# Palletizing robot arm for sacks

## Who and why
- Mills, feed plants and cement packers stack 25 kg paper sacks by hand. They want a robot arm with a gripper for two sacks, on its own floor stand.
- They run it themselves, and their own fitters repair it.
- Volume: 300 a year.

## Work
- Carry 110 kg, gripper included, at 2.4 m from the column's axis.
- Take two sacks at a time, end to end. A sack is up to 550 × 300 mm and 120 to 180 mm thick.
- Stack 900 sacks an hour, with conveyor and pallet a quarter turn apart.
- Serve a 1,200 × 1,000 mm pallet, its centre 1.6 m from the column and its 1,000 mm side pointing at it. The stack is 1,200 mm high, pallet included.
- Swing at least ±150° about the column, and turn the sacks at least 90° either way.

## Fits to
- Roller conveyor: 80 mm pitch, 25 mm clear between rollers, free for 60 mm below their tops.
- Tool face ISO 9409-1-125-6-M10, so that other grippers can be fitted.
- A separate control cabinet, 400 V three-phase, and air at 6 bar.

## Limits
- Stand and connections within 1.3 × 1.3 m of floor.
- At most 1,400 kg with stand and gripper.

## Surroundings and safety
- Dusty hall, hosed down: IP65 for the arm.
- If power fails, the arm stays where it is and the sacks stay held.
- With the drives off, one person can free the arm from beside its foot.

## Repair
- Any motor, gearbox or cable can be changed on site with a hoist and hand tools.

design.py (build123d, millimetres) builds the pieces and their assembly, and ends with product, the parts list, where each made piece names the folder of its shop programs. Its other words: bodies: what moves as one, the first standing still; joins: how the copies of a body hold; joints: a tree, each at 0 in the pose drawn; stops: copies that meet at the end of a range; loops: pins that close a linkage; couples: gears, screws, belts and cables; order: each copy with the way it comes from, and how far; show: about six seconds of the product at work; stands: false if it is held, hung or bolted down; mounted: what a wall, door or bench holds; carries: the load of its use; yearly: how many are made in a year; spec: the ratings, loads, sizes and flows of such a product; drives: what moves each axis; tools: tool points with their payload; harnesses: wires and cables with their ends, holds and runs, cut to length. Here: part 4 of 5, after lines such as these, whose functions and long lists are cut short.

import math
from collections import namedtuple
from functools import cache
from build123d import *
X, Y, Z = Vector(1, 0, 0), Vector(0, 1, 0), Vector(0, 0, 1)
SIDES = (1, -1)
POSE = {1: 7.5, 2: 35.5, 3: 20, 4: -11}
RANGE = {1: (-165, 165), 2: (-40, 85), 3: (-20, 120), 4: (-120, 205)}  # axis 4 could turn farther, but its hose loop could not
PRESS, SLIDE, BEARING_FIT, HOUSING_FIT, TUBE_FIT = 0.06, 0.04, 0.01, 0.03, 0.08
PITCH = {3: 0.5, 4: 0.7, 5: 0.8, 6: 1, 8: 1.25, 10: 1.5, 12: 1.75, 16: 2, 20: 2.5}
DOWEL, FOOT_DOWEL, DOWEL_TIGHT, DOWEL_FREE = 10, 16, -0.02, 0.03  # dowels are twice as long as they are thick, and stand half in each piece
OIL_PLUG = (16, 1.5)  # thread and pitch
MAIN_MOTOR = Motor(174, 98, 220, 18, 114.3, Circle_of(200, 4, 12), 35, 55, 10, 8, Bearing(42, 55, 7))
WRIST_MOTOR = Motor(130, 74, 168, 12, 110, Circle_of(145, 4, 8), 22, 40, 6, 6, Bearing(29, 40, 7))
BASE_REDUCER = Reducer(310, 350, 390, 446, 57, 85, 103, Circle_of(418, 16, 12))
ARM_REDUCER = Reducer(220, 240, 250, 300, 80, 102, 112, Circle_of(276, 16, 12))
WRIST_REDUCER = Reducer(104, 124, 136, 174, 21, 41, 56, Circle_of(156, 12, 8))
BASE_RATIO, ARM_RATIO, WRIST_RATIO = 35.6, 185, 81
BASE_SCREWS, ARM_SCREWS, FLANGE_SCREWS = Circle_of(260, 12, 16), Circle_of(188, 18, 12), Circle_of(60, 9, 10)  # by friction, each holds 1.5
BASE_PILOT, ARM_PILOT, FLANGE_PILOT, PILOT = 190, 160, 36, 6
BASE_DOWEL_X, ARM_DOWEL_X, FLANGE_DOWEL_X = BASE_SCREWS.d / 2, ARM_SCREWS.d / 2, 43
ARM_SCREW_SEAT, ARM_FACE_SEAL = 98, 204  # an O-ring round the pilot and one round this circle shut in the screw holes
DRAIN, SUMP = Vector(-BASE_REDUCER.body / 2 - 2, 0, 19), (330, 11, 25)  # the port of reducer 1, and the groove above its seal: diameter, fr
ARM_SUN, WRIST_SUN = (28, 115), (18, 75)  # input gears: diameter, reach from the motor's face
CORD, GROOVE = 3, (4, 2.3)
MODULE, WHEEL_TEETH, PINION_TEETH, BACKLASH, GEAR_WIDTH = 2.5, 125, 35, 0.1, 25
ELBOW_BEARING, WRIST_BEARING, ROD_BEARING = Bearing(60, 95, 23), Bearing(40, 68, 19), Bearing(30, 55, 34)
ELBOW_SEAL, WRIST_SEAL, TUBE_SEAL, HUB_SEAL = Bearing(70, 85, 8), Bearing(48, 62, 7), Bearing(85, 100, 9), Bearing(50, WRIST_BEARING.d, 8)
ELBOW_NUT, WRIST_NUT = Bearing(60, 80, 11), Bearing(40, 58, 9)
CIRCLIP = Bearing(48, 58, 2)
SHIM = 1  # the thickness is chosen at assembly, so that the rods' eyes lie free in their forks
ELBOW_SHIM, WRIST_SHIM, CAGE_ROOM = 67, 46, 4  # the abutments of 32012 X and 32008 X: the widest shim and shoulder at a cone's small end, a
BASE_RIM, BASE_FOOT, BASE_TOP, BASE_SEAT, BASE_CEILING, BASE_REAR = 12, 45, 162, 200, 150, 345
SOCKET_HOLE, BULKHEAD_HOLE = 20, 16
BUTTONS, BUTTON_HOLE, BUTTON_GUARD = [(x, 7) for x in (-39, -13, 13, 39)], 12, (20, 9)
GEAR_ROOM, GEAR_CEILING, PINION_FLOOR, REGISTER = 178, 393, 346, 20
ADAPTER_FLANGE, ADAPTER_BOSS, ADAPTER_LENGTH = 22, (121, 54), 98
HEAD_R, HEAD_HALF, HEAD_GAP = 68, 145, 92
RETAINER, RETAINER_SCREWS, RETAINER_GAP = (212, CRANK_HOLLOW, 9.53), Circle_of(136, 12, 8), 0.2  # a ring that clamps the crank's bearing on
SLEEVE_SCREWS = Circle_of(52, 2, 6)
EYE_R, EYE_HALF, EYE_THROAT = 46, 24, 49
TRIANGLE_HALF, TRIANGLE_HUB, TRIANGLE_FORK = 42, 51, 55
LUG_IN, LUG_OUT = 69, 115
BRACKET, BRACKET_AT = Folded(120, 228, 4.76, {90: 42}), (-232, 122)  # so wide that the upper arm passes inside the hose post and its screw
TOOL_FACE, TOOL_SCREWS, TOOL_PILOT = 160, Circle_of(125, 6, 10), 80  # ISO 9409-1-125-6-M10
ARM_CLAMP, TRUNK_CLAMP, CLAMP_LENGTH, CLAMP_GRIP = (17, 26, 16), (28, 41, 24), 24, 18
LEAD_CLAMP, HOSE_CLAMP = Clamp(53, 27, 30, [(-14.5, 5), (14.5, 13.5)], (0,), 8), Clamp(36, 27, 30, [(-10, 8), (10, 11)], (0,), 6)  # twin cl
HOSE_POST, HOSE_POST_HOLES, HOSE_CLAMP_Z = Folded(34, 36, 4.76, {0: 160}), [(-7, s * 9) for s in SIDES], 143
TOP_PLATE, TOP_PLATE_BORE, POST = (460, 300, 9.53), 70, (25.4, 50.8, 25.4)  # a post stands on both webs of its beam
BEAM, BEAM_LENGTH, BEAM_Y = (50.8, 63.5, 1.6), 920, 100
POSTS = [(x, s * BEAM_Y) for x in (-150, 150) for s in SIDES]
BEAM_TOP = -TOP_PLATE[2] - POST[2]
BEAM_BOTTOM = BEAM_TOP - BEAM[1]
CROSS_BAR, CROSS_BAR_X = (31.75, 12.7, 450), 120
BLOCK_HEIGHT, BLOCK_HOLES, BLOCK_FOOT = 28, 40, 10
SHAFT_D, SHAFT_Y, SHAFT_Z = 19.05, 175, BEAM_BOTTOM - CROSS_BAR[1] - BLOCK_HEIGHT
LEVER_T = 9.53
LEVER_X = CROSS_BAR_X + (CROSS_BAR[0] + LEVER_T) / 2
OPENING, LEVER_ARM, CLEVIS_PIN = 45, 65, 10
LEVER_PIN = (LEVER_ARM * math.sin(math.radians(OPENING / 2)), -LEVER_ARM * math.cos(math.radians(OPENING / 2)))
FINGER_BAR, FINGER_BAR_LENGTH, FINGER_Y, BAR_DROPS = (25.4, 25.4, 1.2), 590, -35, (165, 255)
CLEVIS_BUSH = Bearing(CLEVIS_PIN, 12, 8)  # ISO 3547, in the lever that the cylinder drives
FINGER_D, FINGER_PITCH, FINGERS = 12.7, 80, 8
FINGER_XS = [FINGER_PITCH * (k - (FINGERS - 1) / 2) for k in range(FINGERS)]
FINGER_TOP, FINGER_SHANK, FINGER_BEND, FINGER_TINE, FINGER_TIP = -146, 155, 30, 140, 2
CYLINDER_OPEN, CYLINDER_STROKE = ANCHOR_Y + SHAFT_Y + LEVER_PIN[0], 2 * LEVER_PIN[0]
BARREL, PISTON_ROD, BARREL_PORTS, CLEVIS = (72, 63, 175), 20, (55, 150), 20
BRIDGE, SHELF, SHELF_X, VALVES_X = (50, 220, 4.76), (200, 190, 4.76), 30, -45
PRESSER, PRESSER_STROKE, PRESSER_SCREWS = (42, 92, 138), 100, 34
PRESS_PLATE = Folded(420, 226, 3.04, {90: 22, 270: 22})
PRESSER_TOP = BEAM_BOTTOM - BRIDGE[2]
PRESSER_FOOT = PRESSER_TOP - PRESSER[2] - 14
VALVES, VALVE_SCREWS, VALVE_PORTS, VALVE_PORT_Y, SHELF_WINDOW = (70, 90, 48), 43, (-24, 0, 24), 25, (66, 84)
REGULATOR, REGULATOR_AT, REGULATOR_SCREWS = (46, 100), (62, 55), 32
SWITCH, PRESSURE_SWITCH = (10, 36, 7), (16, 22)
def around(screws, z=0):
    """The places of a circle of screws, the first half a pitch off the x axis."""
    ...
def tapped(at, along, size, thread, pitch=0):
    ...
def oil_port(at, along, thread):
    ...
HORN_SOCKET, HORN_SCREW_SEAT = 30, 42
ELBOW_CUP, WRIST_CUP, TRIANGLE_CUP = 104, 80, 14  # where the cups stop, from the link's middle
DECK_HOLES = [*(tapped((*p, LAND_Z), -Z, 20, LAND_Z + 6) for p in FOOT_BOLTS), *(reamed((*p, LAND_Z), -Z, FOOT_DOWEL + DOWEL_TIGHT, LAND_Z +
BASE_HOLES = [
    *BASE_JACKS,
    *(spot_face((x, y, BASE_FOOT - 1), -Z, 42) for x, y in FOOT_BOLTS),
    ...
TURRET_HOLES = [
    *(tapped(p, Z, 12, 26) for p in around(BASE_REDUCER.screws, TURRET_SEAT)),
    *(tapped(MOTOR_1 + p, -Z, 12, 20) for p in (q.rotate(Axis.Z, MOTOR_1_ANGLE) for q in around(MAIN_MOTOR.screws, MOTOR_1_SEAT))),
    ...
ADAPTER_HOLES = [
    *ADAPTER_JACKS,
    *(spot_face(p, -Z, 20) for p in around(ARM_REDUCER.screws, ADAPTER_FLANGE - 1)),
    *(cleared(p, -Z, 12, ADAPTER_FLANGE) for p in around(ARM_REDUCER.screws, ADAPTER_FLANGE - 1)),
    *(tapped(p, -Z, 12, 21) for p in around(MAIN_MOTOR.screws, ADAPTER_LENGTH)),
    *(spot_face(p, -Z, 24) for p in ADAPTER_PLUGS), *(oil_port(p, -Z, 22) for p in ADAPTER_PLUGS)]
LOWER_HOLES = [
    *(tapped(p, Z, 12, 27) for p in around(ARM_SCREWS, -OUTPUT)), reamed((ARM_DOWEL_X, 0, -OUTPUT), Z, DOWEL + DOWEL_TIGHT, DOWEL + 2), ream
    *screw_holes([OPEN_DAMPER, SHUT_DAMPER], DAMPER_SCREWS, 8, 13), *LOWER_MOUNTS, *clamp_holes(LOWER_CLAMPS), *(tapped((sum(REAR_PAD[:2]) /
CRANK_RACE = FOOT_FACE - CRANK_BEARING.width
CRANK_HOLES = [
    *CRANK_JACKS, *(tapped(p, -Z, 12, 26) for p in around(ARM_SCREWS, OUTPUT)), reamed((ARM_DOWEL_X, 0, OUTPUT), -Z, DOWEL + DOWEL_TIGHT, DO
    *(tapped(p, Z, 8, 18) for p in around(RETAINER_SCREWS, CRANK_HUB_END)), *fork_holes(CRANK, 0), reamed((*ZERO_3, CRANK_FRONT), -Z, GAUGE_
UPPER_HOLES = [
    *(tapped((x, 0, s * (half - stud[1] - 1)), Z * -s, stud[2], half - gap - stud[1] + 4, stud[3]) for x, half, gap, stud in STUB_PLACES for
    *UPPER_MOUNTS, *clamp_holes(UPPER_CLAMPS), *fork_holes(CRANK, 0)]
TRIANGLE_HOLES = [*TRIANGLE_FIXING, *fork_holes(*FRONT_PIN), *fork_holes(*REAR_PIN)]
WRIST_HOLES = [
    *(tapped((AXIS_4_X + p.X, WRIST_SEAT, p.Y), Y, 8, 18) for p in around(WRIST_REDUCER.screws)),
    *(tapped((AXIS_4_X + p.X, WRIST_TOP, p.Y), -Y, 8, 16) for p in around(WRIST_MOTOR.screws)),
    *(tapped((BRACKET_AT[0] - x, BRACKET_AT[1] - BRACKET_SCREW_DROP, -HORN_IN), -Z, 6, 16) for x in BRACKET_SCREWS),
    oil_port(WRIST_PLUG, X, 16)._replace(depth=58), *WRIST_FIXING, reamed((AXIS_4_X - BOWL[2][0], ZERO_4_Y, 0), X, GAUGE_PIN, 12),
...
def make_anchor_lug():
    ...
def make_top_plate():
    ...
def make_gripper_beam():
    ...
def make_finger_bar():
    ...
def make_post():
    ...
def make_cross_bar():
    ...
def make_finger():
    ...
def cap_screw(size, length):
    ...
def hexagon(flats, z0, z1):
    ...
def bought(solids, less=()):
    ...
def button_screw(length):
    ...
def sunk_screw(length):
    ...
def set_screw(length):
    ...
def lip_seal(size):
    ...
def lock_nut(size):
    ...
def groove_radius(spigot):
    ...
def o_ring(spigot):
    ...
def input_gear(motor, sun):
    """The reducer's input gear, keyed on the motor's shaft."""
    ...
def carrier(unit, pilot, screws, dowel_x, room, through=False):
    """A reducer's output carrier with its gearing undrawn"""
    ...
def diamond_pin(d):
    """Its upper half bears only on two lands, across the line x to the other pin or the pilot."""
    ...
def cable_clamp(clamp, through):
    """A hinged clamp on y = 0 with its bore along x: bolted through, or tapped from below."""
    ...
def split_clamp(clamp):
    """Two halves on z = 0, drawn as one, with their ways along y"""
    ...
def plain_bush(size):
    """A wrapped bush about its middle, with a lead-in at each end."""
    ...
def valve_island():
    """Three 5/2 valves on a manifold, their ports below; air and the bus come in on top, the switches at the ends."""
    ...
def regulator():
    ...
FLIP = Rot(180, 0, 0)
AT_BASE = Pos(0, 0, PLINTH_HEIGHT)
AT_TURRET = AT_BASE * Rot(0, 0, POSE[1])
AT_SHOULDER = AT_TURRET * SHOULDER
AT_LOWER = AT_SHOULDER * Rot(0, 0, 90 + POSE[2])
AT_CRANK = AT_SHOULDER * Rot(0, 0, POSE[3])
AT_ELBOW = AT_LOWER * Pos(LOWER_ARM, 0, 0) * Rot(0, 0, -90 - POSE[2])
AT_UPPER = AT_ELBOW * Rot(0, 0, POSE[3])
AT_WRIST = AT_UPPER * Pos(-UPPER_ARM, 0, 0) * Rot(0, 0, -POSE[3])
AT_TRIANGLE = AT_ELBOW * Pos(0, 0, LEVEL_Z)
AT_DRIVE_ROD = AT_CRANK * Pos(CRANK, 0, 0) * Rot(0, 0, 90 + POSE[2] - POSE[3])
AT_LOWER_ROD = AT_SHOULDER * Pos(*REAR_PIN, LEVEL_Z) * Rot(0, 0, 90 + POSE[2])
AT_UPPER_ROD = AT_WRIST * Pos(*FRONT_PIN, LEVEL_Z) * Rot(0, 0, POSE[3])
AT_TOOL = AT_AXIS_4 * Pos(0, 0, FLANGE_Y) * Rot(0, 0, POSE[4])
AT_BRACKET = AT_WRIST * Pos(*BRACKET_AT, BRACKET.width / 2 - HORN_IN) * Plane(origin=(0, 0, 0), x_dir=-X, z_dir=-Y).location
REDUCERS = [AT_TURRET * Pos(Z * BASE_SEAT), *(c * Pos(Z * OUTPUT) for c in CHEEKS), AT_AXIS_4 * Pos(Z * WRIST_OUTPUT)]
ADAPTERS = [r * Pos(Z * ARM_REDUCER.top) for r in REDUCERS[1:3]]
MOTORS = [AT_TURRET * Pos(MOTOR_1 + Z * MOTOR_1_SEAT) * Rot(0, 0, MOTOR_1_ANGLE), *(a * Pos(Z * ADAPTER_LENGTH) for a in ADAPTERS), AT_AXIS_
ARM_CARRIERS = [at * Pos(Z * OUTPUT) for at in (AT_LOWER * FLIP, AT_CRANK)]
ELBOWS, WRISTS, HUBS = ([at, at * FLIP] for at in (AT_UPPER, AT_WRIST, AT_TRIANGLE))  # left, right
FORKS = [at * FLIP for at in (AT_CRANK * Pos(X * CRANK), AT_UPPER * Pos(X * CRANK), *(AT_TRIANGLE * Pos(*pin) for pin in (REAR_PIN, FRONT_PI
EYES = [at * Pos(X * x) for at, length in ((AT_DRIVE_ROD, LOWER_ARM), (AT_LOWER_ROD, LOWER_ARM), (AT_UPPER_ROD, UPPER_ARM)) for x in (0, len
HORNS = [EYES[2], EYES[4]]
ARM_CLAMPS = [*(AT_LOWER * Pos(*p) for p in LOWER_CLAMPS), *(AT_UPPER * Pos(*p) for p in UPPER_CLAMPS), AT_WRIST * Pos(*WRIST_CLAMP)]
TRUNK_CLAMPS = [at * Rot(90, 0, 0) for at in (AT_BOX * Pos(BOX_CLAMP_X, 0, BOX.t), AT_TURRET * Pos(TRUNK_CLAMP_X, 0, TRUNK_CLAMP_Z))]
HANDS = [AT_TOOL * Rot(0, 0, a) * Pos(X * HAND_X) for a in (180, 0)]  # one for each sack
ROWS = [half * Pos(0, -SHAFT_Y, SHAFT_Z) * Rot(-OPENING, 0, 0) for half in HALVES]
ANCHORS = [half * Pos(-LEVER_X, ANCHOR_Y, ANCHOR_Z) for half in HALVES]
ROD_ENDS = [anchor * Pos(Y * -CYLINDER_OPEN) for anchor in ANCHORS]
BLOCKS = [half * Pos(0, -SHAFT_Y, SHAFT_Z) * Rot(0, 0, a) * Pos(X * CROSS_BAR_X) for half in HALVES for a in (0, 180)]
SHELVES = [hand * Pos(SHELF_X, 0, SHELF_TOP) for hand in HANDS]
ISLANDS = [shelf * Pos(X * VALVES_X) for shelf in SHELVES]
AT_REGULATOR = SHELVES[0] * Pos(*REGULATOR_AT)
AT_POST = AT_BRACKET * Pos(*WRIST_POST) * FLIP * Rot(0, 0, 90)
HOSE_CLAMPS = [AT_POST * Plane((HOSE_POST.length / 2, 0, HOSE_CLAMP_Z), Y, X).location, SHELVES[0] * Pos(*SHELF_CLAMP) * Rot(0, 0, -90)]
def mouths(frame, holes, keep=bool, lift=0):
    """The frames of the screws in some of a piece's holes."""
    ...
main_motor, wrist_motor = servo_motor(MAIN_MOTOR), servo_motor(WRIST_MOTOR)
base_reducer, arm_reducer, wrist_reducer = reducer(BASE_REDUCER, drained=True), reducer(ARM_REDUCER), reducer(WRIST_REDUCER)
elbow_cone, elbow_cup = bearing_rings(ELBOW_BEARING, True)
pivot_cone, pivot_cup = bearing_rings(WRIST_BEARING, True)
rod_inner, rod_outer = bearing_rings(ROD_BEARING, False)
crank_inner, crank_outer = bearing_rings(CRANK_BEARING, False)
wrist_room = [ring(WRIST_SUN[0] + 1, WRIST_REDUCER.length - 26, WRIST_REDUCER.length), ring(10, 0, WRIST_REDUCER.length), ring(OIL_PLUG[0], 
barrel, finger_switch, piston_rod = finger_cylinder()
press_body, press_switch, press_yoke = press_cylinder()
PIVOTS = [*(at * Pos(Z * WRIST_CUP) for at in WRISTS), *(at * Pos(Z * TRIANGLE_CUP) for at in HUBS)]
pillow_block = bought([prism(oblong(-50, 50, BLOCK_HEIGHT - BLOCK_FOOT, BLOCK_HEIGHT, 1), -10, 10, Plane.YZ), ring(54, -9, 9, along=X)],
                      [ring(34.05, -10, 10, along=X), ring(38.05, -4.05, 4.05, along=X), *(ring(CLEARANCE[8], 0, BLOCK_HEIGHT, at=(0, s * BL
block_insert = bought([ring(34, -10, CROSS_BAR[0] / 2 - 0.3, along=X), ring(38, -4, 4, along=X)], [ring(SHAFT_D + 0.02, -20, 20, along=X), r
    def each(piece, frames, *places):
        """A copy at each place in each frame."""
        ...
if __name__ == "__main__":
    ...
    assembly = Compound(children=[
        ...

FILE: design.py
        *each(o_ring(ARM_PILOT), ARM_CARRIERS, Z * (GROOVE[1] / 2)),  # Inner face O-ring
        *each(o_ring(ARM_FACE_SEAL), ARM_CARRIERS, Z * (GROOVE[1] / 2)),  # Outer face O-ring
        *each(cap_screw(12, 120), ARM_CARRIERS, *around(ARM_SCREWS, ARM_SCREW_SEAT)),  # Arm screw
        *each(make_motor_adapter(), ADAPTERS),  # Motor adapter
        *each(cap_screw(12, 65), ADAPTERS, *around(ARM_REDUCER.screws, ADAPTER_FLANGE - 1)),  # Adapter screw
        AT_LOWER * make_lower_arm(),  # Lower arm-1
        AT_CRANK * make_crank(),  # Crank-1
        AT_CRANK * Pos(Z * CRANK_RACE) * crank_inner,  # Crank bearing inner-1
        AT_CRANK * Pos(Z * CRANK_RACE) * crank_outer,  # Crank bearing outer-1
        AT_CRANK * Pos(Z * (CRANK_RACE - RETAINER[2])) * make_bearing_retainer(),  # Bearing retainer-1
        *each(cap_screw(8, 25), [AT_CRANK * Pos(p) * FLIP for p in around(RETAINER_SCREWS, CRANK_RACE - RETAINER[2])]),  # Retainer screw

        AT_UPPER * make_upper_arm(),  # Upper arm-1
        ELBOWS[0] * make_elbow_shaft(),  # Elbow shaft-1
        ELBOWS[1] * make_link_shaft(),  # Link shaft-1
        *each(lip_seal(ELBOW_SEAL), ELBOWS, Z * (ELBOW_CUP - CAGE_ROOM - ELBOW_SEAL.width)),  # Elbow seal
        ELBOWS[1] * Pos(Z * ELBOW_CUP) * bought([ring(ELBOW_SHIM, -SHIM, 0, ELBOW_BEARING.bore + 0.1)]),  # Elbow shim-1
        *each(elbow_cone, ELBOWS, Z * ELBOW_CUP),  # Elbow bearing cone
        *each(elbow_cup, ELBOWS, Z * ELBOW_CUP),  # Elbow bearing cup
        *each(lock_nut(ELBOW_NUT), ELBOWS, Z * (ELBOW_CUP + ELBOW_BEARING.width)),  # Elbow nut
        ELBOWS[0] * Pos(Z * HEAD_HALF) * make_elbow_cap(),  # Elbow cap-1
        ELBOWS[1] * Pos(Z * HEAD_HALF) * make_seal_ring(),  # Seal ring-1
        AT_TRIANGLE * make_triangle(),  # Triangle-1
        *each(lip_seal(HUB_SEAL), [HUBS[0] * Pos(Z * TRIANGLE_HUB), ELBOWS[1] * Pos(Z * (HEAD_HALF + SEAL_RING_SEAT))], FLIP),  # Hub seal
        AT_DRIVE_ROD * make_drive_rod(),  # Drive rod-1
        AT_LOWER_ROD * make_lower_rod(),  # Lower rod-1
        AT_UPPER_ROD * make_upper_rod(),  # Upper rod-1
        *each(rod_inner, EYES, Z * -RACE),  # Rod bearing inner
        *each(rod_outer, EYES, Z * -RACE),  # Rod bearing outer
        *each(bought([ring(CIRCLIP.d, 0, CIRCLIP.width, CIRCLIP.bore)], [Solid.make_box(40, 12, 4, Plane((0, -6, -1)))]), EYES, Z * (-RACE - CIRCLIP.width)),  # Circlip
        *each(make_fork_pin(), FORKS),  # Fork pin
        *each(make_fork_sleeve(), FORKS),  # Fork sleeve
        *each(cap_screw(6, 16), FORKS, *around(SLEEVE_SCREWS, TRIANGLE_FORK)),  # Sleeve screw
        *each(make_horn_pin(), HORNS),  # Horn pin
        *each(make_horn_spacer(), HORNS),  # Horn spacer
        *each(cap_screw(10, 30), [*(at * Pos(Z * FORK_SLEEVE.outside[-1][1]) for at in FORKS), *(at * Pos(Z * (HORN_GAP + HORN_SCREW_SEAT)) for at in HORNS)]),  # Pin screw
        *each(make_eye_cap(), HORNS, Pos(Z * -EYE_HALF) * FLIP),  # Eye cap

        AT_WRIST * make_wrist_housing(),  # Wrist housing-1
        *each(make_wrist_shaft(), WRISTS),  # Wrist shaft
        *each(lip_seal(WRIST_SEAL), WRISTS, Z * (WRIST_CUP - CAGE_ROOM - WRIST_SEAL.width)),  # Wrist seal
        WRISTS[1] * Pos(Z * WRIST_CUP) * bought([ring(WRIST_SHIM, -SHIM, 0, WRIST_BEARING.bore + 0.1)]),  # Wrist shim-1
        *each(pivot_cone, PIVOTS),  # Pivot bearing cone
        *each(pivot_cup, PIVOTS),  # Pivot bearing cup
        *each(lock_nut(WRIST_NUT), [*PIVOTS[:2], PIVOTS[3]], Z * WRIST_BEARING.width),  # Pivot nut
        *each(make_pivot_cap(), [*(at * Pos(Z * LUG_OUT) for at in WRISTS), HUBS[1] * Pos(Z * TRIANGLE_HUB)]),  # Pivot cap
        MOTORS[3] * wrist_motor["stator"],  # Wrist motor stator-1
        MOTORS[3] * wrist_motor["rotor"],  # Wrist motor rotor-1
        *each(wrist_motor["bearing"], MOTORS[3:], *(Z * z for z in wrist_motor["bearings at"])),  # Wrist motor bearing
        MOTORS[3] * wrist_motor["seal at"] * wrist_motor["seal"],  # Wrist motor seal-1
        MOTORS[3] * wrist_motor["brake"],  # Wrist motor brake-1
        MOTORS[3] * wrist_motor["resolver"],  # Wrist motor resolver-1
        MOTORS[3] * wrist_motor["cover"],  # Wrist motor cover-1
        MOTORS[3] * Pos(Z * (GROOVE[1] / 2)) * o_ring(WRIST_MOTOR.spigot),  # Wrist motor O-ring-1
        *each(cap_screw(8, 25), MOTORS[3:], *around(WRIST_MOTOR.screws, WRIST_MOTOR.flange)),  # Wrist motor screw
        MOTORS[3] * input_gear(WRIST_MOTOR, WRIST_SUN),  # Wrist input gear-1
        MOTORS[3] * Pos(Z * -WRIST_SUN[1]) * FLIP * cap_screw(6, 50),  # Wrist gear screw-1
        REDUCERS[3] * wrist_reducer["case"],  # Wrist reducer case-1
        *each(wrist_reducer["bearing"], REDUCERS[3:], *(Z * z for z in wrist_reducer["bearings at"])),  # Wrist reducer bearing
        REDUCERS[3] * Pos(Z * 5) * wrist_reducer["seal"],  # Wrist reducer seal-1
        AT_TOOL * Pos(Z * FLANGE_T) * carrier(WRIST_REDUCER, FLANGE_PILOT, FLANGE_SCREWS, FLANGE_DOWEL_X, wrist_room),  # Wrist reducer carrier-1
        REDUCERS[3] * Pos(Z * (WRIST_REDUCER.top - GROOVE[1] / 2)) * o_ring(WRIST_REDUCER.body),  # Wrist reducer O-ring-1
        *each(cap_screw(8, 35), [REDUCERS[3] * Pos(p) * FLIP for p in around(WRIST_REDUCER.screws, WRIST_REDUCER.seat)]),  # Wrist reducer screw
        AT_TOOL * make_tool_flange(),  # Tool flange-1
        *each(cap_screw(10, 25), [AT_TOOL * Pos(p) * FLIP for p in around(FLANGE_SCREWS, FLANGE_SCREW_SEAT)]),  # Flange screw
        AT_BRACKET * make_wrist_bracket(),  # Wrist bracket-1

        *each(cap_screw(6, 16), mouths(AT_WRIST, WRIST_HOLES, lambda h: h.tap == 6, BRACKET.t)),  # Bracket screw
        AT_POST * make_hose_post(),  # Hose post-1
        *each(cap_screw(6, 20), [AT_POST], *((*p, HOSE_POST.t) for p in HOSE_POST_HOLES)),  # Hose post screw
        *each(split_clamp(HOSE_CLAMP), HOSE_CLAMPS),  # Hose clamp
        *each(cap_screw(6, 40), HOSE_CLAMPS, Z * HOSE_CLAMP.height),  # Hose clamp screw
        *each(bought([hexagon(10, 0, 5.2), ring(9, 0, 7)], [ring(6, 0, 7)]), [
            *(at * Pos(Z * -t) for at, t in zip(HOSE_CLAMPS, (HOSE_POST.t, SHELF[2]))), *(AT_POST * Pos(*p, -BRACKET.t) for p in HOSE_POST_HOLES)], FLIP),  # Hose clamp nut
        *each(cable_clamp(ARM_CLAMP, False), ARM_CLAMPS),  # Arm clamp
        *each(sunk_screw(30), ARM_CLAMPS, *(Pos(0, -CLAMP_GRIP, s * ARM_CLAMP[2]) * Rot(90, 0, 0) for s in SIDES)),  # Arm clamp screw
        *each(cable_clamp(TRUNK_CLAMP, True), TRUNK_CLAMPS),  # Trunk clamp
        *each(cap_screw(6, 70), TRUNK_CLAMPS, *(Pos(0, TRUNK_CLAMP[1] + TRUNK_CLAMP[0] / 2 + 8, s * TRUNK_CLAMP[2]) * Rot(-90, 0, 0) for s in SIDES)),  # Trunk clamp screw

        *each(diamond_pin(DOWEL), [AT_BASE * Pos(BASE_DOWEL_X, 0, BASE_SEAT), *(at * Pos(X * ARM_DOWEL_X) for at in ARM_CARRIERS), AT_TOOL * Pos(FLANGE_DOWEL_X, 0, FLANGE_T), AT_TOOL * Pos(DOWEL_AT) * FLIP], Z * -DOWEL),  # Dowel
        AT_TOOL * make_centring_ring(),  # Centring ring-1
        AT_TOOL * make_top_plate(),  # Top plate-1
        *each(cap_screw(10, 30), [*(AT_TOOL * Pos(p) * FLIP for p in around(TOOL_SCREWS, -TOP_PLATE[2])), *(AT_TOOL * Pos(*p) for p in POSTS)]),  # Top plate screw
        *each(make_post(), [AT_TOOL * Pos(*p, BEAM_TOP) for p in POSTS]),  # Post
        *each(make_gripper_beam(), [AT_TOOL * Pos(0, s * BEAM_Y, BEAM_TOP - BEAM[1] / 2) for s in SIDES]),  # Gripper beam
        *each(make_cross_bar(), HANDS, *((s * CROSS_BAR_X, 0, BEAM_BOTTOM - CROSS_BAR[1] / 2) for s in SIDES)),  # Cross bar
        *each(make_bridge(), HANDS, Z * PRESSER_TOP),  # Bridge
        *each(make_shelf(), SHELVES, Z * -SHELF[2]),  # Shelf
        *each(make_anchor_lug(), ANCHORS, Plane.YZ.offset(-LEVER_T / 2).location),  # Anchor lug
        *each(pillow_block, BLOCKS),  # Pillow block
        *each(block_insert, BLOCKS),  # Pillow block insert
        *each(set_screw(6), BLOCKS, Pos(INSERT_SCREW.at.X, 0, -SHAFT_D / 2 - 6) * FLIP),  # Insert screw
        *each(cap_screw(8, 22), BLOCKS, *(Pos(0, s * BLOCK_HOLES, BLOCK_HEIGHT - BLOCK_FOOT) * FLIP for s in SIDES)),  # Pillow block screw
        *each(make_finger_shaft(), ROWS, Plane.YZ.location),  # Finger shaft
        *each(make_lever(), levers := [row * Plane.YZ.offset(s * LEVER_X - LEVER_T / 2).location for row in ROWS for s in SIDES]),  # Lever
        *each(set_screw(12), levers, Pos(-SHAFT_D / 2 - 12, 0, LEVER_T / 2) * Rot(0, -90, 0)),  # Set screw
        *each(plain_bush(CLEVIS_BUSH), levers[1::2], Pos(*LEVER_PIN, LEVER_T / 2)),  # Clevis bush
        *each(make_finger_bar(), ROWS, *((0, FINGER_Y, -drop) for drop in BAR_DROPS)),  # Finger bar
        *each(make_finger(), ROWS, *((x, FINGER_Y, FINGER_TOP) for x in FINGER_XS)),  # Finger
        *each(barrel, ANCHORS),  # Finger cylinder
        *each(finger_switch, ANCHORS),  # Finger sensor
        *each(piston_rod, ROD_ENDS),  # Piston rod
        *each(bought([ring(16, 0, 7), ring(CLEVIS_PIN - SLIDE, -CLEVIS, 0), ring(8, -CLEVIS - 13, 0)], [hexagon(5, 3, 7)]), pins := [at * Plane.YZ.offset(CLEVIS / 2).location for at in ANCHORS + ROD_ENDS]),  # Clevis screw
        *each(bought([hexagon(13, 0, 6.8), ring(12, 0, 9.2)], [ring(8, 0, 9.2)]), pins, Pos(Z * -CLEVIS) * FLIP),  # Clevis nut
        *each(press_body, HANDS, Z * PRESSER_TOP),  # Press cylinder
        *each(press_switch, HANDS, Z * PRESSER_TOP),  # Press sensor
        *each(press_yoke, HANDS, Z * PRESSER_TOP),  # Press yoke
        *each(cap_screw(6, 16), HANDS, *((*p, BEAM_BOTTOM) for p in PRESSER_HOLES)),  # Press cylinder screw
        *each(make_press_plate(), HANDS, Z * (PRESSER_FOOT - PRESS_PLATE.t)),  # Press plate
        *each(button_screw(12), HANDS, *(Pos(*p, PRESSER_FOOT - PRESS_PLATE.t) * FLIP for p in PRESSER_HOLES)),  # Press plate screw
        *each(valve_island(), ISLANDS),  # Valve island
        AT_REGULATOR * regulator(),  # Regulator-1
        *each(bought([ring(10, -7, 0), hexagon(14, 0, 12), ring(11, 12, 19)]), mouths(AT_REGULATOR, GAUGE_PORTS[:1])),  # Dump valve
        *each(bought([ring(10, -7, 0), hexagon(14, 0, 6), ring(PRESSURE_SWITCH[0], 6, PRESSURE_SWITCH[1])]), mouths(AT_REGULATOR, GAUGE_PORTS[1:])),  # Pressure switch
        *each(cap_screw(4, 10), [*(at * Pos(s * VALVE_SCREWS, 0, 6) for at in ISLANDS for s in SIDES), *(AT_REGULATOR * Pos(0, s * REGULATOR_SCREWS, 6) for s in SIDES)]),  # Valve screw
    ])


# ---- The product
def xyz(frame, *p):
    return [round(v, 3) for v in (frame * Pos(Vector(*p))).position]


def way(frame, v):
    return [round(c, 6) for c in (frame * Pos(v)).position - frame.position]


def copies(name, *numbers):
    return [f"{name}-{k}" for k in numbers]


def run(name, count, group=1):
    """The group-th set of so many copies."""
    return copies(name, *range(count * (group - 1) + 1, count * group + 1))


def thread(male, d, pitch, start, end):
    return {"male": male, "d": d, "pitch": pitch, "from": list(start), "to": list(end)}


def taps(holes):
    return [thread(False, h.tap, h.pitch, h.at, h.at + h.along * h.thread) for h in holes if h.tap]


def made(name, material, finish, holes=(), turning=None):
    threads = taps([*holes, *(turning.holes if turning else ())]) + [thread(True, d, pitch, Z * end, Z * tip) for d, pitch, tip, end in (turning.threads if turning else ())]
    return {name: {"folder": name.lower().replace(" ", "_"), "material": material, "finish": finish, **({"threads": threads} if threads else {})}}


def buy(name, what, finish=None, grams=None, threads=None, **more):
    return {name: {"bought": what, **{k: v for k, v in dict(finish=finish, grams=grams, threads=threads).items() if v}, **more}}


def tapped_face(screws):
    return taps([tapped(p, Z, screws.size, 2 * screws.size) for p in around(screws)])


def motor_pieces(name, what, motor, grams):
    finishes = {"stator": WHITE, "rotor": "steel", "bearing": "steel", "brake": BLACK_STEEL, "resolver": "copper", "cover": WHITE}
    end = taps([tapped(Z * -motor.reach, Z, motor.end_screw, 24)])
    parts = {k: v for (part, finish), g in zip(finishes.items(), grams) for k, v in buy(f"{name} {part}", what, finish, g, end if part == "rotor" else None).items()}
    return {**parts, **buy(f"{name} seal", what, RUBBER, material="rubber FKM")}


def reducer_pieces(name, what, grams, ports=()):
    return {**buy(f"{name} case", what, WHITE, grams[0], taps(ports)), **buy(f"{name} bearing", what, "steel", grams[1]), **buy(f"{name} seal", what, RUBBER, grams[2], material=NITRILE)}


def bearing_pieces(name, rings, what, grams):
    return {k: v for part in rings for k, v in buy(f"{name} {part}", what, "steel", grams / 2).items()}


def seal_piece(name, size):
    return buy(name, "radial shaft seal {}x{}x{} NBR".format(*size), RUBBER, material=NITRILE)


def o_ring_piece(name, spigot):
    return buy(name, f"O-ring {round(2 * groove_radius(spigot) - CORD)}x{CORD} NBR", RUBBER, material=NITRILE)


WHITE, GREY, FRAME_GREY, DARK, RED = "#e6e8ee paint", "#8b8f96 paint", "#c9ccd2 paint", "#4a4a52 paint", "#7c3038 paint"
BLACK_STEEL, RUBBER, NITRILE = "blackened steel", "black rubber", "rubber NBR"
IRON, LIGHT_ALLOY, ALUMINIUM, MILD, SHEET, ALLOY, STAINLESS = "ductile iron", "aluminium A356", "aluminium 6061-T6", "mild steel S235", "steel DC01", "alloy steel 42CrMo4", "stainless steel 304"
SERVO = "AC servo motor 400 V 6.7 kW, 24 N m rated at 15 A, 18.5 N m at 3450 rpm, 65 N m peak at 40 A, 98 V per 1000 rpm, 4000 rpm at most, with FKM shaft seal, resolver, PTC thermal protector and 24 V brake of 32 N m"
SMALL_SERVO = "AC servo motor 400 V 1.8 kW, 5.7 N m rated at 4.5 A, 17 N m peak, 6000 rpm at most, with FKM shaft seal, resolver, PTC thermal protector and 24 V brake of 9 N m"
HOLLOW_RV = "hollow cycloidal reducer of size RV-320C, 35.6:1, 3136 N m, with centre gear m2.5 z125, closed output face and drain port"
ARM_RV, WRIST_RV = "cycloidal reducer of size RV-380N, 185:1, 3724 N m", "cycloidal reducer of size RV-42N, 81:1, 412 N m, with closed output face and drain port"
FINGER_AIR, PRESS_AIR = "double-acting air cylinder 63 x 50 with clevises and two-point position sensor, 10 bar", "guided air cylinder 25 x 100 with position sensor, 10 bar"
SCREWS = {"Foot bolt": "ISO4017 M20x70", "Foot washer": "ISO7089 M20", "Box screw": "ISO4762 M8x16", "Clinch nut": "CLINCH M6", "Panel screw": "ISO7380 M6x12", "Hood screw": "ISO7380 M6x12",
          "Foot dowel": "ISO2338 16x32", "Power socket screw": "ISO4762 M4x16", "Power socket nut": "ISO10511 M4", "Long standoff": "STANDOFF M3x20", "Stop pin screw": "ISO4762 M10x55", "Sleeve screw": "ISO4762 M6x16",
          "Earth screw": "ISO7380 M6x12", "Earth nut": "ISO4032 M6", "Standoff": "STANDOFF M3x10", "Board screw": "ISO7045 M3x6", "Cover screw": "ISO7380 M6x16", "Base screw": "ISO4762 M16x80",
          "Turret screw": "ISO4762 M12x50", "Motor screw": "ISO4762 M12x35", "Pinion screw": "ISO4762 M8x25", "Input gear screw": "ISO4762 M8x80", "Arm screw": "ISO4762 M12x120",
          "Retainer screw": "ISO4762 M8x25", "Adapter screw": "ISO4762 M12x65", "Pin screw": "ISO4762 M10x30", "Wrist motor screw": "ISO4762 M8x25", "Wrist gear screw": "ISO4762 M6x50",
          "Wrist reducer screw": "ISO4762 M8x35", "Flange screw": "ISO4762 M10x25", "Bracket screw": "ISO4762 M6x16", "Arm clamp screw": "ISO10642 M6x30", "Trunk clamp screw": "ISO4762 M6x70",
          "Top plate screw": "ISO4762 M10x30", "Pillow block screw": "ISO4762 M8x22", "Set screw": "ISO4026 M5x12", "Insert screw": "ISO4026 M5x6", "Clevis nut": "ISO7040 M8",
          "Press cylinder screw": "ISO4762 M6x16", "Press plate screw": "ISO7380 M6x12", "Valve screw": "ISO4762 M4x10", "Damper screw": "ISO4762 M8x16", "Bay clamp screw": "ISO4762 M6x30",
          "Stacking screw": "ISO4762 M8x70", "Lead clamp screw": "ISO4762 M8x40", "Hose post screw": "ISO4762 M6x20", "Hose clamp screw": "ISO4762 M6x40", "Hose clamp nut": "ISO7040 M6"}

pieces = {
    **made("Anchor plate", MILD, GREY), **made("Side beam", MILD, GREY), **made("Cross beam", MILD, GREY), **made("Deck", MILD, GREY, DECK_HOLES),
    **made("Base", IRON, WHITE, BASE_HOLES), **made("Turret", IRON, WHITE, TURRET_HOLES), **made("Motor adapter", "cast iron", WHITE, ADAPTER_HOLES),
    **made("Lower arm", IRON, WHITE, LOWER_HOLES), **made("Crank", IRON, WHITE, CRANK_HOLES), **made("Upper arm", IRON, WHITE, UPPER_HOLES), **made("Drive rod", IRON, WHITE),
    **made("Triangle", LIGHT_ALLOY, WHITE, TRIANGLE_HOLES), **made("Lower rod", IRON, WHITE), **made("Upper rod", LIGHT_ALLOY, WHITE), **made("Wrist housing", IRON, WHITE, WRIST_HOLES),
    **made("Connector box", SHEET, FRAME_GREY), **made("Hood", SHEET, FRAME_GREY), **made("Connector plate", SHEET, "zinc steel"), **made("Board cover", SHEET, WHITE),
    **made("Cover gasket", NITRILE, RUBBER), **made("Tube keeper", SHEET, "zinc steel"), **made("Wrist bracket", MILD, WHITE), **made("Brake board", "FR4", "green plastic"), **made("Measuring board", "FR4", "green plastic"),
    **made("Cable tube", "steel C45", "steel"), **made("Stop pin", ALLOY, WHITE, turning=STOP_PIN), **made("Pinion", "case-hardening steel 16MnCr5", "steel"), **made("Pinion washer", "steel C45", "steel"),
    **made("Elbow shaft", ALLOY, BLACK_STEEL, turning=ELBOW_SHAFT), **made("Link shaft", ALLOY, BLACK_STEEL, turning=LINK_SHAFT), **made("Wrist shaft", ALLOY, BLACK_STEEL, turning=WRIST_SHAFT),
    **made("Fork pin", ALLOY, WHITE, turning=FORK_PIN), **made("Fork sleeve", ALLOY, WHITE), **made("Horn pin", ALLOY, BLACK_STEEL, turning=HORN_STUD), **made("Horn spacer", "steel C45", BLACK_STEEL),
    **made("Elbow cap", ALUMINIUM, WHITE), **made("Pivot cap", ALUMINIUM, WHITE), **made("Eye cap", ALUMINIUM, WHITE), **made("Tool flange", "steel C45", WHITE, FLANGE_HOLES),
    **made("Centring ring", "steel C45", BLACK_STEEL), **made("Top plate", ALUMINIUM, "aluminium"), **made("Post", MILD, FRAME_GREY, POST_HOLES), **made("Gripper beam", MILD, FRAME_GREY),
    **made("Cross bar", "structural steel S355", FRAME_GREY, CROSS_BAR_HOLES), **made("Bridge", MILD, FRAME_GREY), **made("Shelf", MILD, FRAME_GREY, SHELF_HOLES), **made("Anchor lug", MILD, FRAME_GREY),
    **made("Finger shaft", "hardened shaft steel", "steel"), **made("Lever", MILD, RED, [LEVER_SET_SCREW]), **made("Finger bar", STAINLESS, "stainless steel"), **made("Finger", STAINLESS, "stainless steel"),
    **made("Press plate", "aluminium 5052-H32", DARK), **made("Box side", SHEET, FRAME_GREY), **made("Box rim", MILD, FRAME_GREY, RIM_HOLES), **made("Hood gasket", NITRILE, RUBBER), **made("Panel gasket", NITRILE, RUBBER),
    **made("Bearing retainer", MILD, WHITE), **made("Seal ring", ALUMINIUM, WHITE), **made("Tube liner", "acetal (POM)", "black plastic"),
    **made("Box gasket", NITRILE, RUBBER), **made("Hose post", "aluminium 5052-H32", DARK),
    **{name: {"bought": what, "finish": BLACK_STEEL if name in ("Foot bolt", "Pin screw") else "zinc steel"} for name, what in SCREWS.items()},
    **motor_pieces("Motor", SERVO, MAIN_MOTOR, (13000, 5200, 280, 2400, 220, 1300)), **motor_pieces("Wrist motor", SMALL_SERVO, WRIST_MOTOR, (4200, 1500, 90, 900, 150, 600)),
    **reducer_pieces("Base reducer", HOLLOW_RV, (30000, 2200, 150), [oil_port(DRAIN, X, 15)]), **buy("Base reducer carrier", HOLLOW_RV, "steel", 42000, tapped_face(BASE_SCREWS)), **buy("Centre gear", HOLLOW_RV, "steel", 14000),
    **reducer_pieces("Arm reducer", ARM_RV, (12000, 1000, 80)), **buy("Arm reducer carrier", ARM_RV, "steel", 29000),
    **buy("Input gear", ARM_RV, "steel", 700), **reducer_pieces("Wrist reducer", WRIST_RV, (2900, 200, 30)),
    **buy("Wrist reducer carrier", WRIST_RV, "steel", 3200, [*tapped_face(FLANGE_SCREWS), *taps([oil_port(Z * -PILOT, Z, 15)])]), **buy("Wrist input gear", WRIST_RV, "steel", 250),
    **o_ring_piece("Base reducer O-ring", BASE_REDUCER.body), **o_ring_piece("Arm reducer O-ring", ARM_REDUCER.body), **o_ring_piece("Wrist reducer O-ring", WRIST_REDUCER.body),
    **o_ring_piece("Motor O-ring", MAIN_MOTOR.spigot), **o_ring_piece("Wrist motor O-ring", WRIST_MOTOR.spigot), **o_ring_piece("Inner face O-ring", ARM_PILOT), **o_ring_piece("Outer face O-ring", ARM_FACE_SEAL),
    **bearing_pieces("Gear bearing", ("inner", "outer"), "ball bearing 61822, 110x140x16", 600), **bearing_pieces("Crank bearing", ("inner", "outer"), "sealed ball bearing 61840, 200x250x24", 2700),
    **bearing_pieces("Elbow bearing", ("cone", "cup"), "taper roller bearing 32012 X, 60x95x23", 590), **bearing_pieces("Pivot bearing", ("cone", "cup"), "taper roller bearing 32008 X, 40x68x19", 270),
    **bearing_pieces("Rod bearing", ("inner", "outer"), "sealed double-row cylindrical roller bearing SL04 5006-PP, 30x55x34", 350),  # rigid: it holds its rod against rolling
    **seal_piece("Tube seal", TUBE_SEAL), **seal_piece("Elbow seal", ELBOW_SEAL), **seal_piece("Hub seal", HUB_SEAL), **seal_piece("Wrist seal", WRIST_SEAL),
    **buy("Elbow nut", "self-locking shaft nut of size KM12, M60x2", "steel", 160, [thread(False, ELBOW_NUT.bore, 2, Z * 0, Z * ELBOW_NUT.width)]),
    **buy("Pivot nut", "self-locking shaft nut of size KM8, M40x1.5", "steel", 85, [thread(False, WRIST_NUT.bore, 1.5, Z * 0, Z * WRIST_NUT.width)]),
    **buy("Circlip", "circlip DIN 472 55x2", BLACK_STEEL, 8, material="spring steel", flexible=True),
    **buy("Damper", "polyurethane block buffer 110 x 36 x 50 on a steel plate, 90 Shore A", RUBBER, 400),
    **buy("Arm damper", "polyurethane block buffer 120 x 60 x 50 on a steel plate, 80 Shore A", "#e6e6e0 plastic", 730),
    **buy("Diamond pin", "diamond dowel pin 16 m6 x 32, hardened and ground", "steel", 38), **buy("Earth washer", "toothed lock washer DIN 6798 A6.4", "zinc steel", 0.4),
    **buy("Dowel", "diamond dowel pin 10 m6 x 20, hardened and ground", "steel", 9),
    **buy("Elbow shim", "precision shim ring 60x67x1", "steel", 5.4), **buy("Wrist shim", "precision shim ring 40x46x1", "steel", 3.1),
    **buy("Bay clamp", "split strain-relief clamp for five cables", "black plastic", 22), **buy("Lead clamp", "twin clamp DIN 3015-3, size 2, with cover plate", "black plastic", 60),
    **buy("Hose clamp", "twin clamp DIN 3015-3, size 1, with cover plate", "black plastic", 40),
    **{k: v for name, finish in (("Oil plug", BLACK_STEEL), ("Level plug", WHITE)) for k, v in buy(name, "screw plug DIN 908 M16x1.5 with sealing ring", finish, 30, [thread(True, *OIL_PLUG, Z * 0, Z * -12)]).items()},
    **buy("Power socket", "modular heavy-duty socket, size 24B with flange gasket, 12 poles of 40 A, 8 of 16 A and a leading PE contact, 690 V", "grey plastic", 420),
    **buy("Brake button", "sealed push button with guard collar, IP67, normally open, 48 V 2 A", "black plastic", 12, [thread(True, BUTTON_HOLE, 1, Z * 0, Z * -10)]),
    **buy("Button nut", "lock nut M12x1", "nickel", 2, [thread(False, BUTTON_HOLE, 1, Z * 0, Z * -3)]),
    **buy("Round socket", "M23 panel socket, 12 poles", "nickel", 60, [thread(True, SOCKET_HOLE, 1.5, Z * 0, Z * -17)]),
    **buy("Socket nut", "lock nut M20x1.5", "nickel", 6, [thread(False, SOCKET_HOLE, 1.5, Z * 0, Z * -4)]),
    **buy("Air union", "push-in bulkhead union for 8 mm hose", "nickel", 35, [thread(True, BULKHEAD_HOLE, 1, Z * 0, Z * -17)]),
    **buy("Union nut", "lock nut M16x1", "nickel", 4, [thread(False, BULKHEAD_HOLE, 1, Z * 0, Z * -4)]),
    **buy("Arm clamp", "hinged cable clamp 17 with tapped foot", "black plastic", 45, taps([tapped(Z * (s * ARM_CLAMP[2]), Y, 6, 16) for s in SIDES])),
    **buy("Grommet", "split cable grommet for a 44 hole, five ways, NBR", RUBBER, material=NITRILE), **buy("Trunk clamp", "hinged cable clamp 28", "aluminium", 190),
    **buy("Trunk grommet", "split multi-cable grommet for an 84 x 52 hole, NBR", RUBBER, material=NITRILE),
    **buy("Pillow block", "pillow block bearing, 3/4 inch bore", DARK, 140), **buy("Pillow block insert", "pillow block bearing, 3/4 inch bore", "steel", 80, taps([INSERT_SCREW])),
    **buy("Finger cylinder", FINGER_AIR, "aluminium", 1000), **buy("Piston rod", FINGER_AIR, "chrome", 580), **buy("Finger sensor", FINGER_AIR, "black plastic", 12), **buy("Press sensor", PRESS_AIR, "black plastic", 12),
    **buy("Clevis screw", "shoulder screw ISO 7379 10x20 M8", BLACK_STEEL, 28, [thread(True, 8, PITCH[8], Z * -CLEVIS, Z * (-CLEVIS - 13))]),
    **buy("Clevis bush", "plain bearing bush ISO 3547 10x12x8, steel-backed PTFE", "steel", 2),
    **buy("Press cylinder", PRESS_AIR, "aluminium", 1100, taps([tapped(p, -Z, 6, 14) for p in PRESSER_HOLES])),
    **buy("Press yoke", PRESS_AIR, "chrome", 800, taps([tapped((*p, PRESSER_FOOT - PRESSER_TOP), Z, 6, 11) for p in PRESSER_HOLES])),
    **buy("Valve island", "AS-Interface valve island, three bistable 5/2 solenoid valves 24 V 1 W with exhaust throttles, eight inputs on four M8 sockets", "#2c2f3a plastic", 600),
    **buy("Dump valve", "push-button air dump valve, M10x1", "red plastic", 20, [thread(True, 10, 1, Z * 0, Z * -7)]),
    **buy("Pressure switch", "air pressure sensor 24 V, switching at 4.5 bar, M10x1", "nickel", 30, [thread(True, 10, 1, Z * 0, Z * -7)]),
    **buy("Regulator", "air pressure regulator 0.5 to 8 bar with non-return valve, two outlets and two gauge ports", "#3f8f7a plastic", 300, taps(GAUGE_PORTS))}


def motor_case(name, k):
    return [f"{name} stator-{k}", *run(f"{name} bearing", 2, k), f"{name} seal-{k}", f"{name} brake-{k}", f"{name} resolver-{k}", f"{name} cover-{k}"]


def reducer_case(name, k):
    return [f"{name} case-{k}", *run(f"{name} bearing", 2, k), f"{name} seal-{k}"]


def fork_pin(k, eye):
    return [f"Fork pin-{k}", f"Fork sleeve-{k}", f"Pin screw-{k}", *run("Sleeve screw", 2, k), f"Rod bearing inner-{eye}"]


def horn_pin(k, eye):
    return [f"Horn pin-{k}", f"Horn spacer-{k}", f"Pin screw-{k + 4}", f"Rod bearing inner-{eye}"]


def arm_output(k):
    return [f"Arm reducer carrier-{k}", f"Inner face O-ring-{k}", f"Outer face O-ring-{k}", f"Dowel-{k + 1}", *run("Arm screw", ARM_SCREWS.count, k)]


def clamps(*numbers):
    return [c for k in numbers for c in (f"Arm clamp-{k}", *run("Arm clamp screw", 2, k))]


def hose_clamp(k):
    return [f"Hose clamp-{k}", f"Hose clamp screw-{k}", f"Hose clamp nut-{k}"]


FOUR, TWO = (1, 2, 3, 4), (1, 2)
FRAME = [*run("Post", 4), *run("Gripper beam", 2), *run("Cross bar", 4), *run("Bridge", 2), *run("Shelf", 2), *run("Anchor lug", 4)]
bodies = {
    "base": ["Base-1"],
    "turret": ["Turret-1", *reducer_case("Base reducer", 1), "Base reducer O-ring-1", *run("Turret screw", 16), "Gear bearing outer-1", "Tube seal-1", "Stop pin-1", "Stop pin screw-1", *run("Oil plug", 6), "Level plug-1",
               *run("Damper", 4), *run("Damper screw", 8), "Bay clamp-1", *run("Bay clamp screw", 2), *run("Lead clamp", 3), "Stacking screw-1", "Lead clamp screw-1",
               *(c for k in (1, 2, 3) for c in motor_case("Motor", k)), *run("Motor O-ring", 3), *run("Motor screw", 12), *(c for k in TWO for c in reducer_case("Arm reducer", k)),
               *run("Arm reducer O-ring", 2), *run("Motor adapter", 2), *run("Adapter screw", 32), *horn_pin(1, 3), "Trunk clamp-2", *run("Trunk clamp screw", 2, 2),
               "Measuring board-1", *run("Standoff", 4), *run("Board screw", 4, 2), "Grommet-1", "Cover gasket-1", "Board cover-1", *run("Cover screw", 4)],
    "centre gear": ["Centre gear-1", "Gear bearing inner-1"],
    "rotor 1": ["Motor rotor-1", "Pinion-1", "Pinion washer-1", "Pinion screw-1"],
    **{f"rotor {k + 1}": [f"Motor rotor-{k + 1}", f"Input gear-{k}", f"Input gear screw-{k}"] for k in TWO},
    "lower arm": ["Lower arm-1", *arm_output(1), "Crank bearing outer-1", "Damper-5", "Arm damper-1", *run("Damper screw", 4, 3), *run("Elbow seal", 2), *run("Elbow bearing cup", 2), "Elbow cap-1", "Seal ring-1", "Hub seal-2", *clamps(1, 2)],
    "crank": ["Crank-1", *arm_output(2), "Crank bearing inner-1", "Bearing retainer-1", *run("Retainer screw", RETAINER_SCREWS.count), *fork_pin(1, 1)],
    "drive rod": ["Drive rod-1", *run("Rod bearing outer", 2), *run("Circlip", 2)],
    "upper arm": ["Upper arm-1", "Elbow shaft-1", "Link shaft-1", "Elbow shim-1", "Wrist shim-1", *run("Elbow bearing cone", 2), *run("Elbow nut", 2), *run("Wrist shaft", 2), *run("Pivot bearing cone", 4), *run("Pivot nut", 3), *fork_pin(2, 2), *clamps(3, 4)],
    "triangle": ["Triangle-1", *run("Pivot bearing cup", 2, 2), "Hub seal-1", "Pivot cap-3", *fork_pin(3, 4), *fork_pin(4, 6)],
    "lower rod": ["Lower rod-1", *run("Rod bearing outer", 2, 2), *run("Circlip", 2, 2), "Eye cap-1"],
    "upper rod": ["Upper rod-1", *run("Rod bearing outer", 2, 3), *run("Circlip", 2, 3), "Eye cap-2"],
    "wrist": ["Wrist housing-1", *run("Wrist seal", 2), *run("Pivot bearing cup", 2), *run("Pivot cap", 2), *motor_case("Wrist motor", 1), "Wrist motor O-ring-1", *run("Wrist motor screw", 4),
              *reducer_case("Wrist reducer", 1), "Wrist reducer O-ring-1", *run("Wrist reducer screw", 12), "Oil plug-7", *horn_pin(2, 5), *clamps(5), "Wrist bracket-1", *run("Bracket screw", 2),
              "Round socket-3", "Socket nut-3", "Air union-2", "Union nut-2", "Hose post-1", *run("Hose post screw", 2), *copies("Hose clamp nut", 3, 4), *hose_clamp(1)],
    "rotor 4": ["Wrist motor rotor-1", "Wrist input gear-1", "Wrist gear screw-1"],
    "gripper": ["Tool flange-1", "Wrist reducer carrier-1", "Oil plug-8", *run("Flange screw", FLANGE_SCREWS.count), *copies("Dowel", 4, 5), "Centring ring-1", "Top plate-1", *run("Top plate screw", 10), *FRAME, *run("Pillow block", 8),
                *run("Pillow block screw", 16), *run("Press cylinder", 2), *run("Press sensor", 2), *run("Press cylinder screw", 4), *run("Valve island", 2), "Regulator-1", "Dump valve-1", "Pressure switch-1", *run("Valve screw", 6), *hose_clamp(2)],
    **{f"fingers {k}": [f"Finger shaft-{k}", *run("Lever", 2, k), f"Clevis bush-{k}", *run("Set screw", 2, k), *run("Finger bar", 2, k), *run("Finger", FINGERS, k), *run("Pillow block insert", 2, k), *run("Insert screw", 2, k)] for k in FOUR},

    **{f"barrel {k}": [f"Finger cylinder-{k}", f"Finger sensor-{k}", f"Clevis screw-{k}", f"Clevis nut-{k}"] for k in FOUR},
    **{f"piston {k}": [f"Piston rod-{k}", f"Clevis screw-{k + 4}", f"Clevis nut-{k + 4}"] for k in FOUR},
    **{f"presser {k}": [f"Press yoke-{k}", f"Press plate-{k}", *run("Press plate screw", 2, k)] for k in TWO}}

LEFT, RIGHT, UP, DOWN, BACK = way(AT_SHOULDER, Z), way(AT_SHOULDER, -Z), [0, 0, 1], [0, 0, -1], [1, 0, 0]


def hinge(name, on, moves, frame, axis=Z, **more):
    return {"name": name, "type": "hinge", "on": on, "moves": moves, "at": xyz(frame), "axis": way(frame, axis), **more}


def travel(k):
    return [end - POSE[k] for end in RANGE[k]]


SHUT = round(CYLINDER_STROKE, 1)
# Dampers lie one degree past both ends of axis 2, of axis 3, and of the angle between the two.
# The controller keeps axes 2 and 3 within 65 degrees of each other, so that no parallelogram folds flat,
# and the gripper clear of turret and plinth; each range stands here by itself
joints = [
    hinge("axis 1", "base", "turret", REDUCERS[0], range=travel(1)),
    hinge("axis 2", "turret", "lower arm", AT_SHOULDER, range=travel(2), after={"axis 4": 90 - POSE[4], **{f"grip {k}": SHUT for k in FOUR}}),
    hinge("axis 3", "turret", "crank", AT_SHOULDER, range=travel(3), after={"axis 2": 50 - POSE[2]}),
    hinge("elbow", "lower arm", "upper arm", AT_ELBOW), hinge("wrist pivot", "upper arm", "wrist", AT_WRIST),
    hinge("axis 4", "wrist", "gripper", AT_TOOL, range=travel(4)),
    hinge("crank pin", "crank", "drive rod", AT_DRIVE_ROD), hinge("triangle pivot", "upper arm", "triangle", AT_TRIANGLE),
    hinge("turret pin", "turret", "lower rod", AT_LOWER_ROD), hinge("triangle pin", "triangle", "upper rod", EYES[5]),
    hinge("centre gear", "turret", "centre gear", AT_TURRET * Pos(Z * GEAR_CEILING)),
    *(hinge(f"motor {k}", "wrist" if k == 4 else "turret", f"rotor {k}", MOTORS[k - 1], -Z if k == 2 else Z) for k in FOUR),
    *(hinge(f"finger shaft {k}", "gripper", f"fingers {k}", ROWS[k - 1], X) for k in FOUR),
    *(hinge(f"cylinder pin {k}", "gripper", f"barrel {k}", ANCHORS[k - 1], X) for k in FOUR),
    *(hinge(f"grip {k}", f"barrel {k}", f"piston {k}", ROD_ENDS[k - 1], Y, type="slide", range=[0, round(CYLINDER_STROKE, 2)]) for k in FOUR),
    *(hinge(f"press {k}", "gripper", f"presser {k}", HANDS[k - 1] * Pos(Z * PRESSER_FOOT), -Z, type="slide", range=[0, PRESSER_STROKE]) for k in TWO)]
loops = [*({"between": pair, "at": xyz(EYES[eye]), "axis": LEFT} for pair, eye in ((["drive rod", "upper arm"], 1), (["lower rod", "triangle"], 3), (["upper rod", "wrist"], 4))),
         *({"between": [f"piston {k}", f"fingers {k}"], "at": xyz(ROD_ENDS[k - 1]), "axis": way(ROD_ENDS[k - 1], X)} for k in FOUR)]
couples = [
    {"follows": "centre gear", "drive": "axis 1", "ratio": BASE_RATIO, "between": ["Centre gear-1", "Base reducer carrier-1"], "unit": True},
    {"follows": "motor 1", "drive": "centre gear", "ratio": -WHEEL_TEETH / PINION_TEETH, "between": ["Pinion-1", "Centre gear-1"]},
    {"follows": "motor 2", "drive": "axis 2", "ratio": ARM_RATIO, "between": ["Input gear-1", "Arm reducer carrier-1"], "unit": True},
    {"follows": "motor 3", "drive": "axis 3", "ratio": ARM_RATIO, "between": ["Input gear-2", "Arm reducer carrier-2"], "unit": True},
    {"follows": "motor 4", "drive": "axis 4", "ratio": WRIST_RATIO, "between": ["Wrist input gear-1", "Wrist reducer carrier-1"], "unit": True}]
# Ratings: the motor's torque x the ratio x 0.8, or the reducer's limit; the cylinders at 6 bar on their rod side.
# With 110 kg on the flange, axis 2 holds 2700 N m at most and axis 3 1750: the rods lead the other moments to crank and turret.
# At full speed motor 2 runs at 3392 rpm, against 332 V of its own, and still gives 2740 N m without end; motor 3 runs at 3700 rpm, against 363 V.
drives = [
    *({"joint": f"axis {k}", "by": [f"Motor stator-{k}", f"Motor rotor-{k}"], "rated": rated, "peak": peak, "speed": speed, "brake": True} for k, rated, peak, speed in ((1, 2400, 6600, 145), (2, 3550, 9300, 110), (3, 3550, 9300, 120))),
    {"joint": "axis 4", "by": ["Wrist motor stator-1", "Wrist motor rotor-1"], "rated": 365, "peak": 1000, "speed": 400, "brake": True},
    *({"joint": f"grip {k}", "by": [f"Finger cylinder-{k}", f"Piston rod-{k}"], "rated": 1500, "peak": 1680, "speed": 100} for k in FOUR),
    *({"joint": f"press {k}", "by": [f"Press cylinder-{k}", f"Press yoke-{k}"], "rated": 200, "peak": 225, "speed": 300} for k in TWO)]


def joined(kind, host, *guests):
    return [[guest, host, kind] for guest in guests]


RODS = ("Drive rod-1", "Lower rod-1", "Upper rod-1")
# The welds are MAG fillets on the plinth, TIG on box and gripper, with 309L wire between levers and finger bars.
# The screws of reducers, motors and flange are of class 12.9; all but the earth screws go in with thread locker, which is not listed
joins = [
    *(j for k in TWO for j in joined("weld", f"Side beam-{k}", *copies("Anchor plate", k, k + 2), *run("Cross beam", 2), "Deck-1")), *joined("weld", "Deck-1", *run("Cross beam", 2)),
    *(j for k in TWO for j in joined("weld", f"Gripper beam-{k}", *copies("Post", k, k + 2), *run("Cross bar", 4), *run("Bridge", 2), *run("Shelf", 2))),
    *([f"Anchor lug-{k}", f"Cross bar-{bar}", "weld"] for k, bar in zip(FOUR, (2, 1, 4, 3))),
    *(j for k in FOUR for bar in run("Finger bar", 2, k) for j in joined("weld", bar, *run("Finger", FINGERS, k), *run("Lever", 2, k))),
    *([f"Clevis bush-{k}", f"Lever-{2 * k}", "press"] for k in FOUR),
    *joined("press", "Connector box-1", *run("Clinch nut", 10)), *joined("press", "Connector plate-1", *run("Long standoff", 4)), *joined("press", "Board cover-1", *run("Standoff", 4)),
    *joined("weld", "Connector box-1", *run("Box side", 2), "Box rim-1"), *joined("weld", "Box rim-1", *run("Box side", 2)), ["Trunk grommet-1", "Connector box-1", "snap"],
    *joined("press", "Deck-1", "Foot dowel-1", "Diamond pin-1"), *([f"Dowel-{k}", f"{host}-1", "press"] for k, host in enumerate(("Base", "Lower arm", "Crank", "Tool flange", "Tool flange"), 1)),
    ["Cable tube-1", "Base reducer carrier-1", "press"], ["Gear bearing inner-1", "Centre gear-1", "press"], ["Tube seal-1", "Turret-1", "press"], ["Tube liner-1", "Cable tube-1", "press"], ["Hub seal-2", "Seal ring-1", "press"],
    *joined("press", "Lower arm-1", "Crank bearing outer-1", *run("Elbow seal", 2), *run("Elbow bearing cup", 2), "Elbow cap-1", "Seal ring-1"), ["Crank bearing inner-1", "Crank-1", "press"],
    *joined("press", "Triangle-1", *run("Pivot bearing cup", 2, 2), "Hub seal-1", "Pivot cap-3"),
    *joined("press", "Wrist housing-1", *run("Wrist seal", 2), *run("Pivot bearing cup", 2), *run("Pivot cap", 2)),
    *(j for k, link in enumerate(RODS, 1) for j in (*joined("press", link, *run("Rod bearing outer", 2, k)), *joined("snap", link, *run("Circlip", 2, k)))),
    ["Eye cap-1", "Lower rod-1", "press"], ["Eye cap-2", "Upper rod-1", "press"], ["Grommet-1", "Turret-1", "snap"], ["Tube keeper-1", "Base-1", "rests"],
    *([f"Rod bearing inner-{eye}", pin, "press"] for eye, pin in zip((1, 2, 4, 6, 3, 5), [*run("Fork pin", 4), *run("Horn pin", 2)])),
    ["Elbow bearing cone-1", "Elbow shaft-1", "press"], ["Elbow bearing cone-2", "Link shaft-1", "press"], *([f"Pivot bearing cone-{k}", f"Wrist shaft-{k}", "press"] for k in TWO)]


def put(what, start=None, distance=60):
    return {"put": [what] if isinstance(what, str) else what, **({"from": start, "travel": distance} if start else {})}


def led(what, frame, *moves):
    return {**put(what), "path": [way(frame, move) for move in moves]}


def group(name, *steps):
    return {"group": name, "steps": list(steps)}


def motor_steps(k, name, number, *gear):
    out, back = way(MOTORS[k - 1], Z), way(MOTORS[k - 1], -Z)
    return [group(f"motor {k}", put([*motor_case(name, number), f"{name} rotor-{number}"]), *(put(part, back, 110) for part in (f"{name} O-ring-{number}", *gear))),
            put(f"@motor {k}", out, 160), put(run(f"{name} screw", 4, number), out, 260)]


def shoulder_steps(k, out):
    """A shoulder drive goes in, and comes out, from its own side."""
    return [group(f"reducer {k + 1}", put([*reducer_case("Arm reducer", k), f"Arm reducer carrier-{k}"]), put([f"Inner face O-ring-{k}", f"Outer face O-ring-{k}"], [-c for c in out])),
            put(f"Dowel-{k + 1}", out, 130), put(f"@reducer {k + 1}", out, 130), put(run("Arm screw", ARM_SCREWS.count, k), out, 150),
            put(f"Arm reducer O-ring-{k}", out), put(f"Motor adapter-{k}", out), put([*run("Adapter screw", 16, k), *copies("Oil plug", 2 * k, 2 * k + 1)], out, 90),
            *motor_steps(k + 1, "Motor", k + 1, f"Input gear-{k}", f"Input gear screw-{k}")]


def rod_steps(k):
    eyes = (2 * k - 1, 2 * k)
    return group(f"rod {k}", put(RODS[k - 1]), *(put([f"Rod bearing inner-{e}", f"Rod bearing outer-{e}"], RIGHT) for e in eyes), put(copies("Circlip", *eyes), RIGHT))


def fork_steps(k):
    out = way(FORKS[k - 1], Z)
    return [put(f"Fork pin-{k}", way(FORKS[k - 1], -Z), 110), put(f"Fork sleeve-{k}", out), put([*run("Sleeve screw", 2, k), f"Pin screw-{k}"], out)]


def horn_steps(k):
    return [put(f"Horn pin-{k}", RIGHT, 90), put(f"Pin screw-{k + 4}", LEFT, 70), put(f"Eye cap-{k}", RIGHT)]
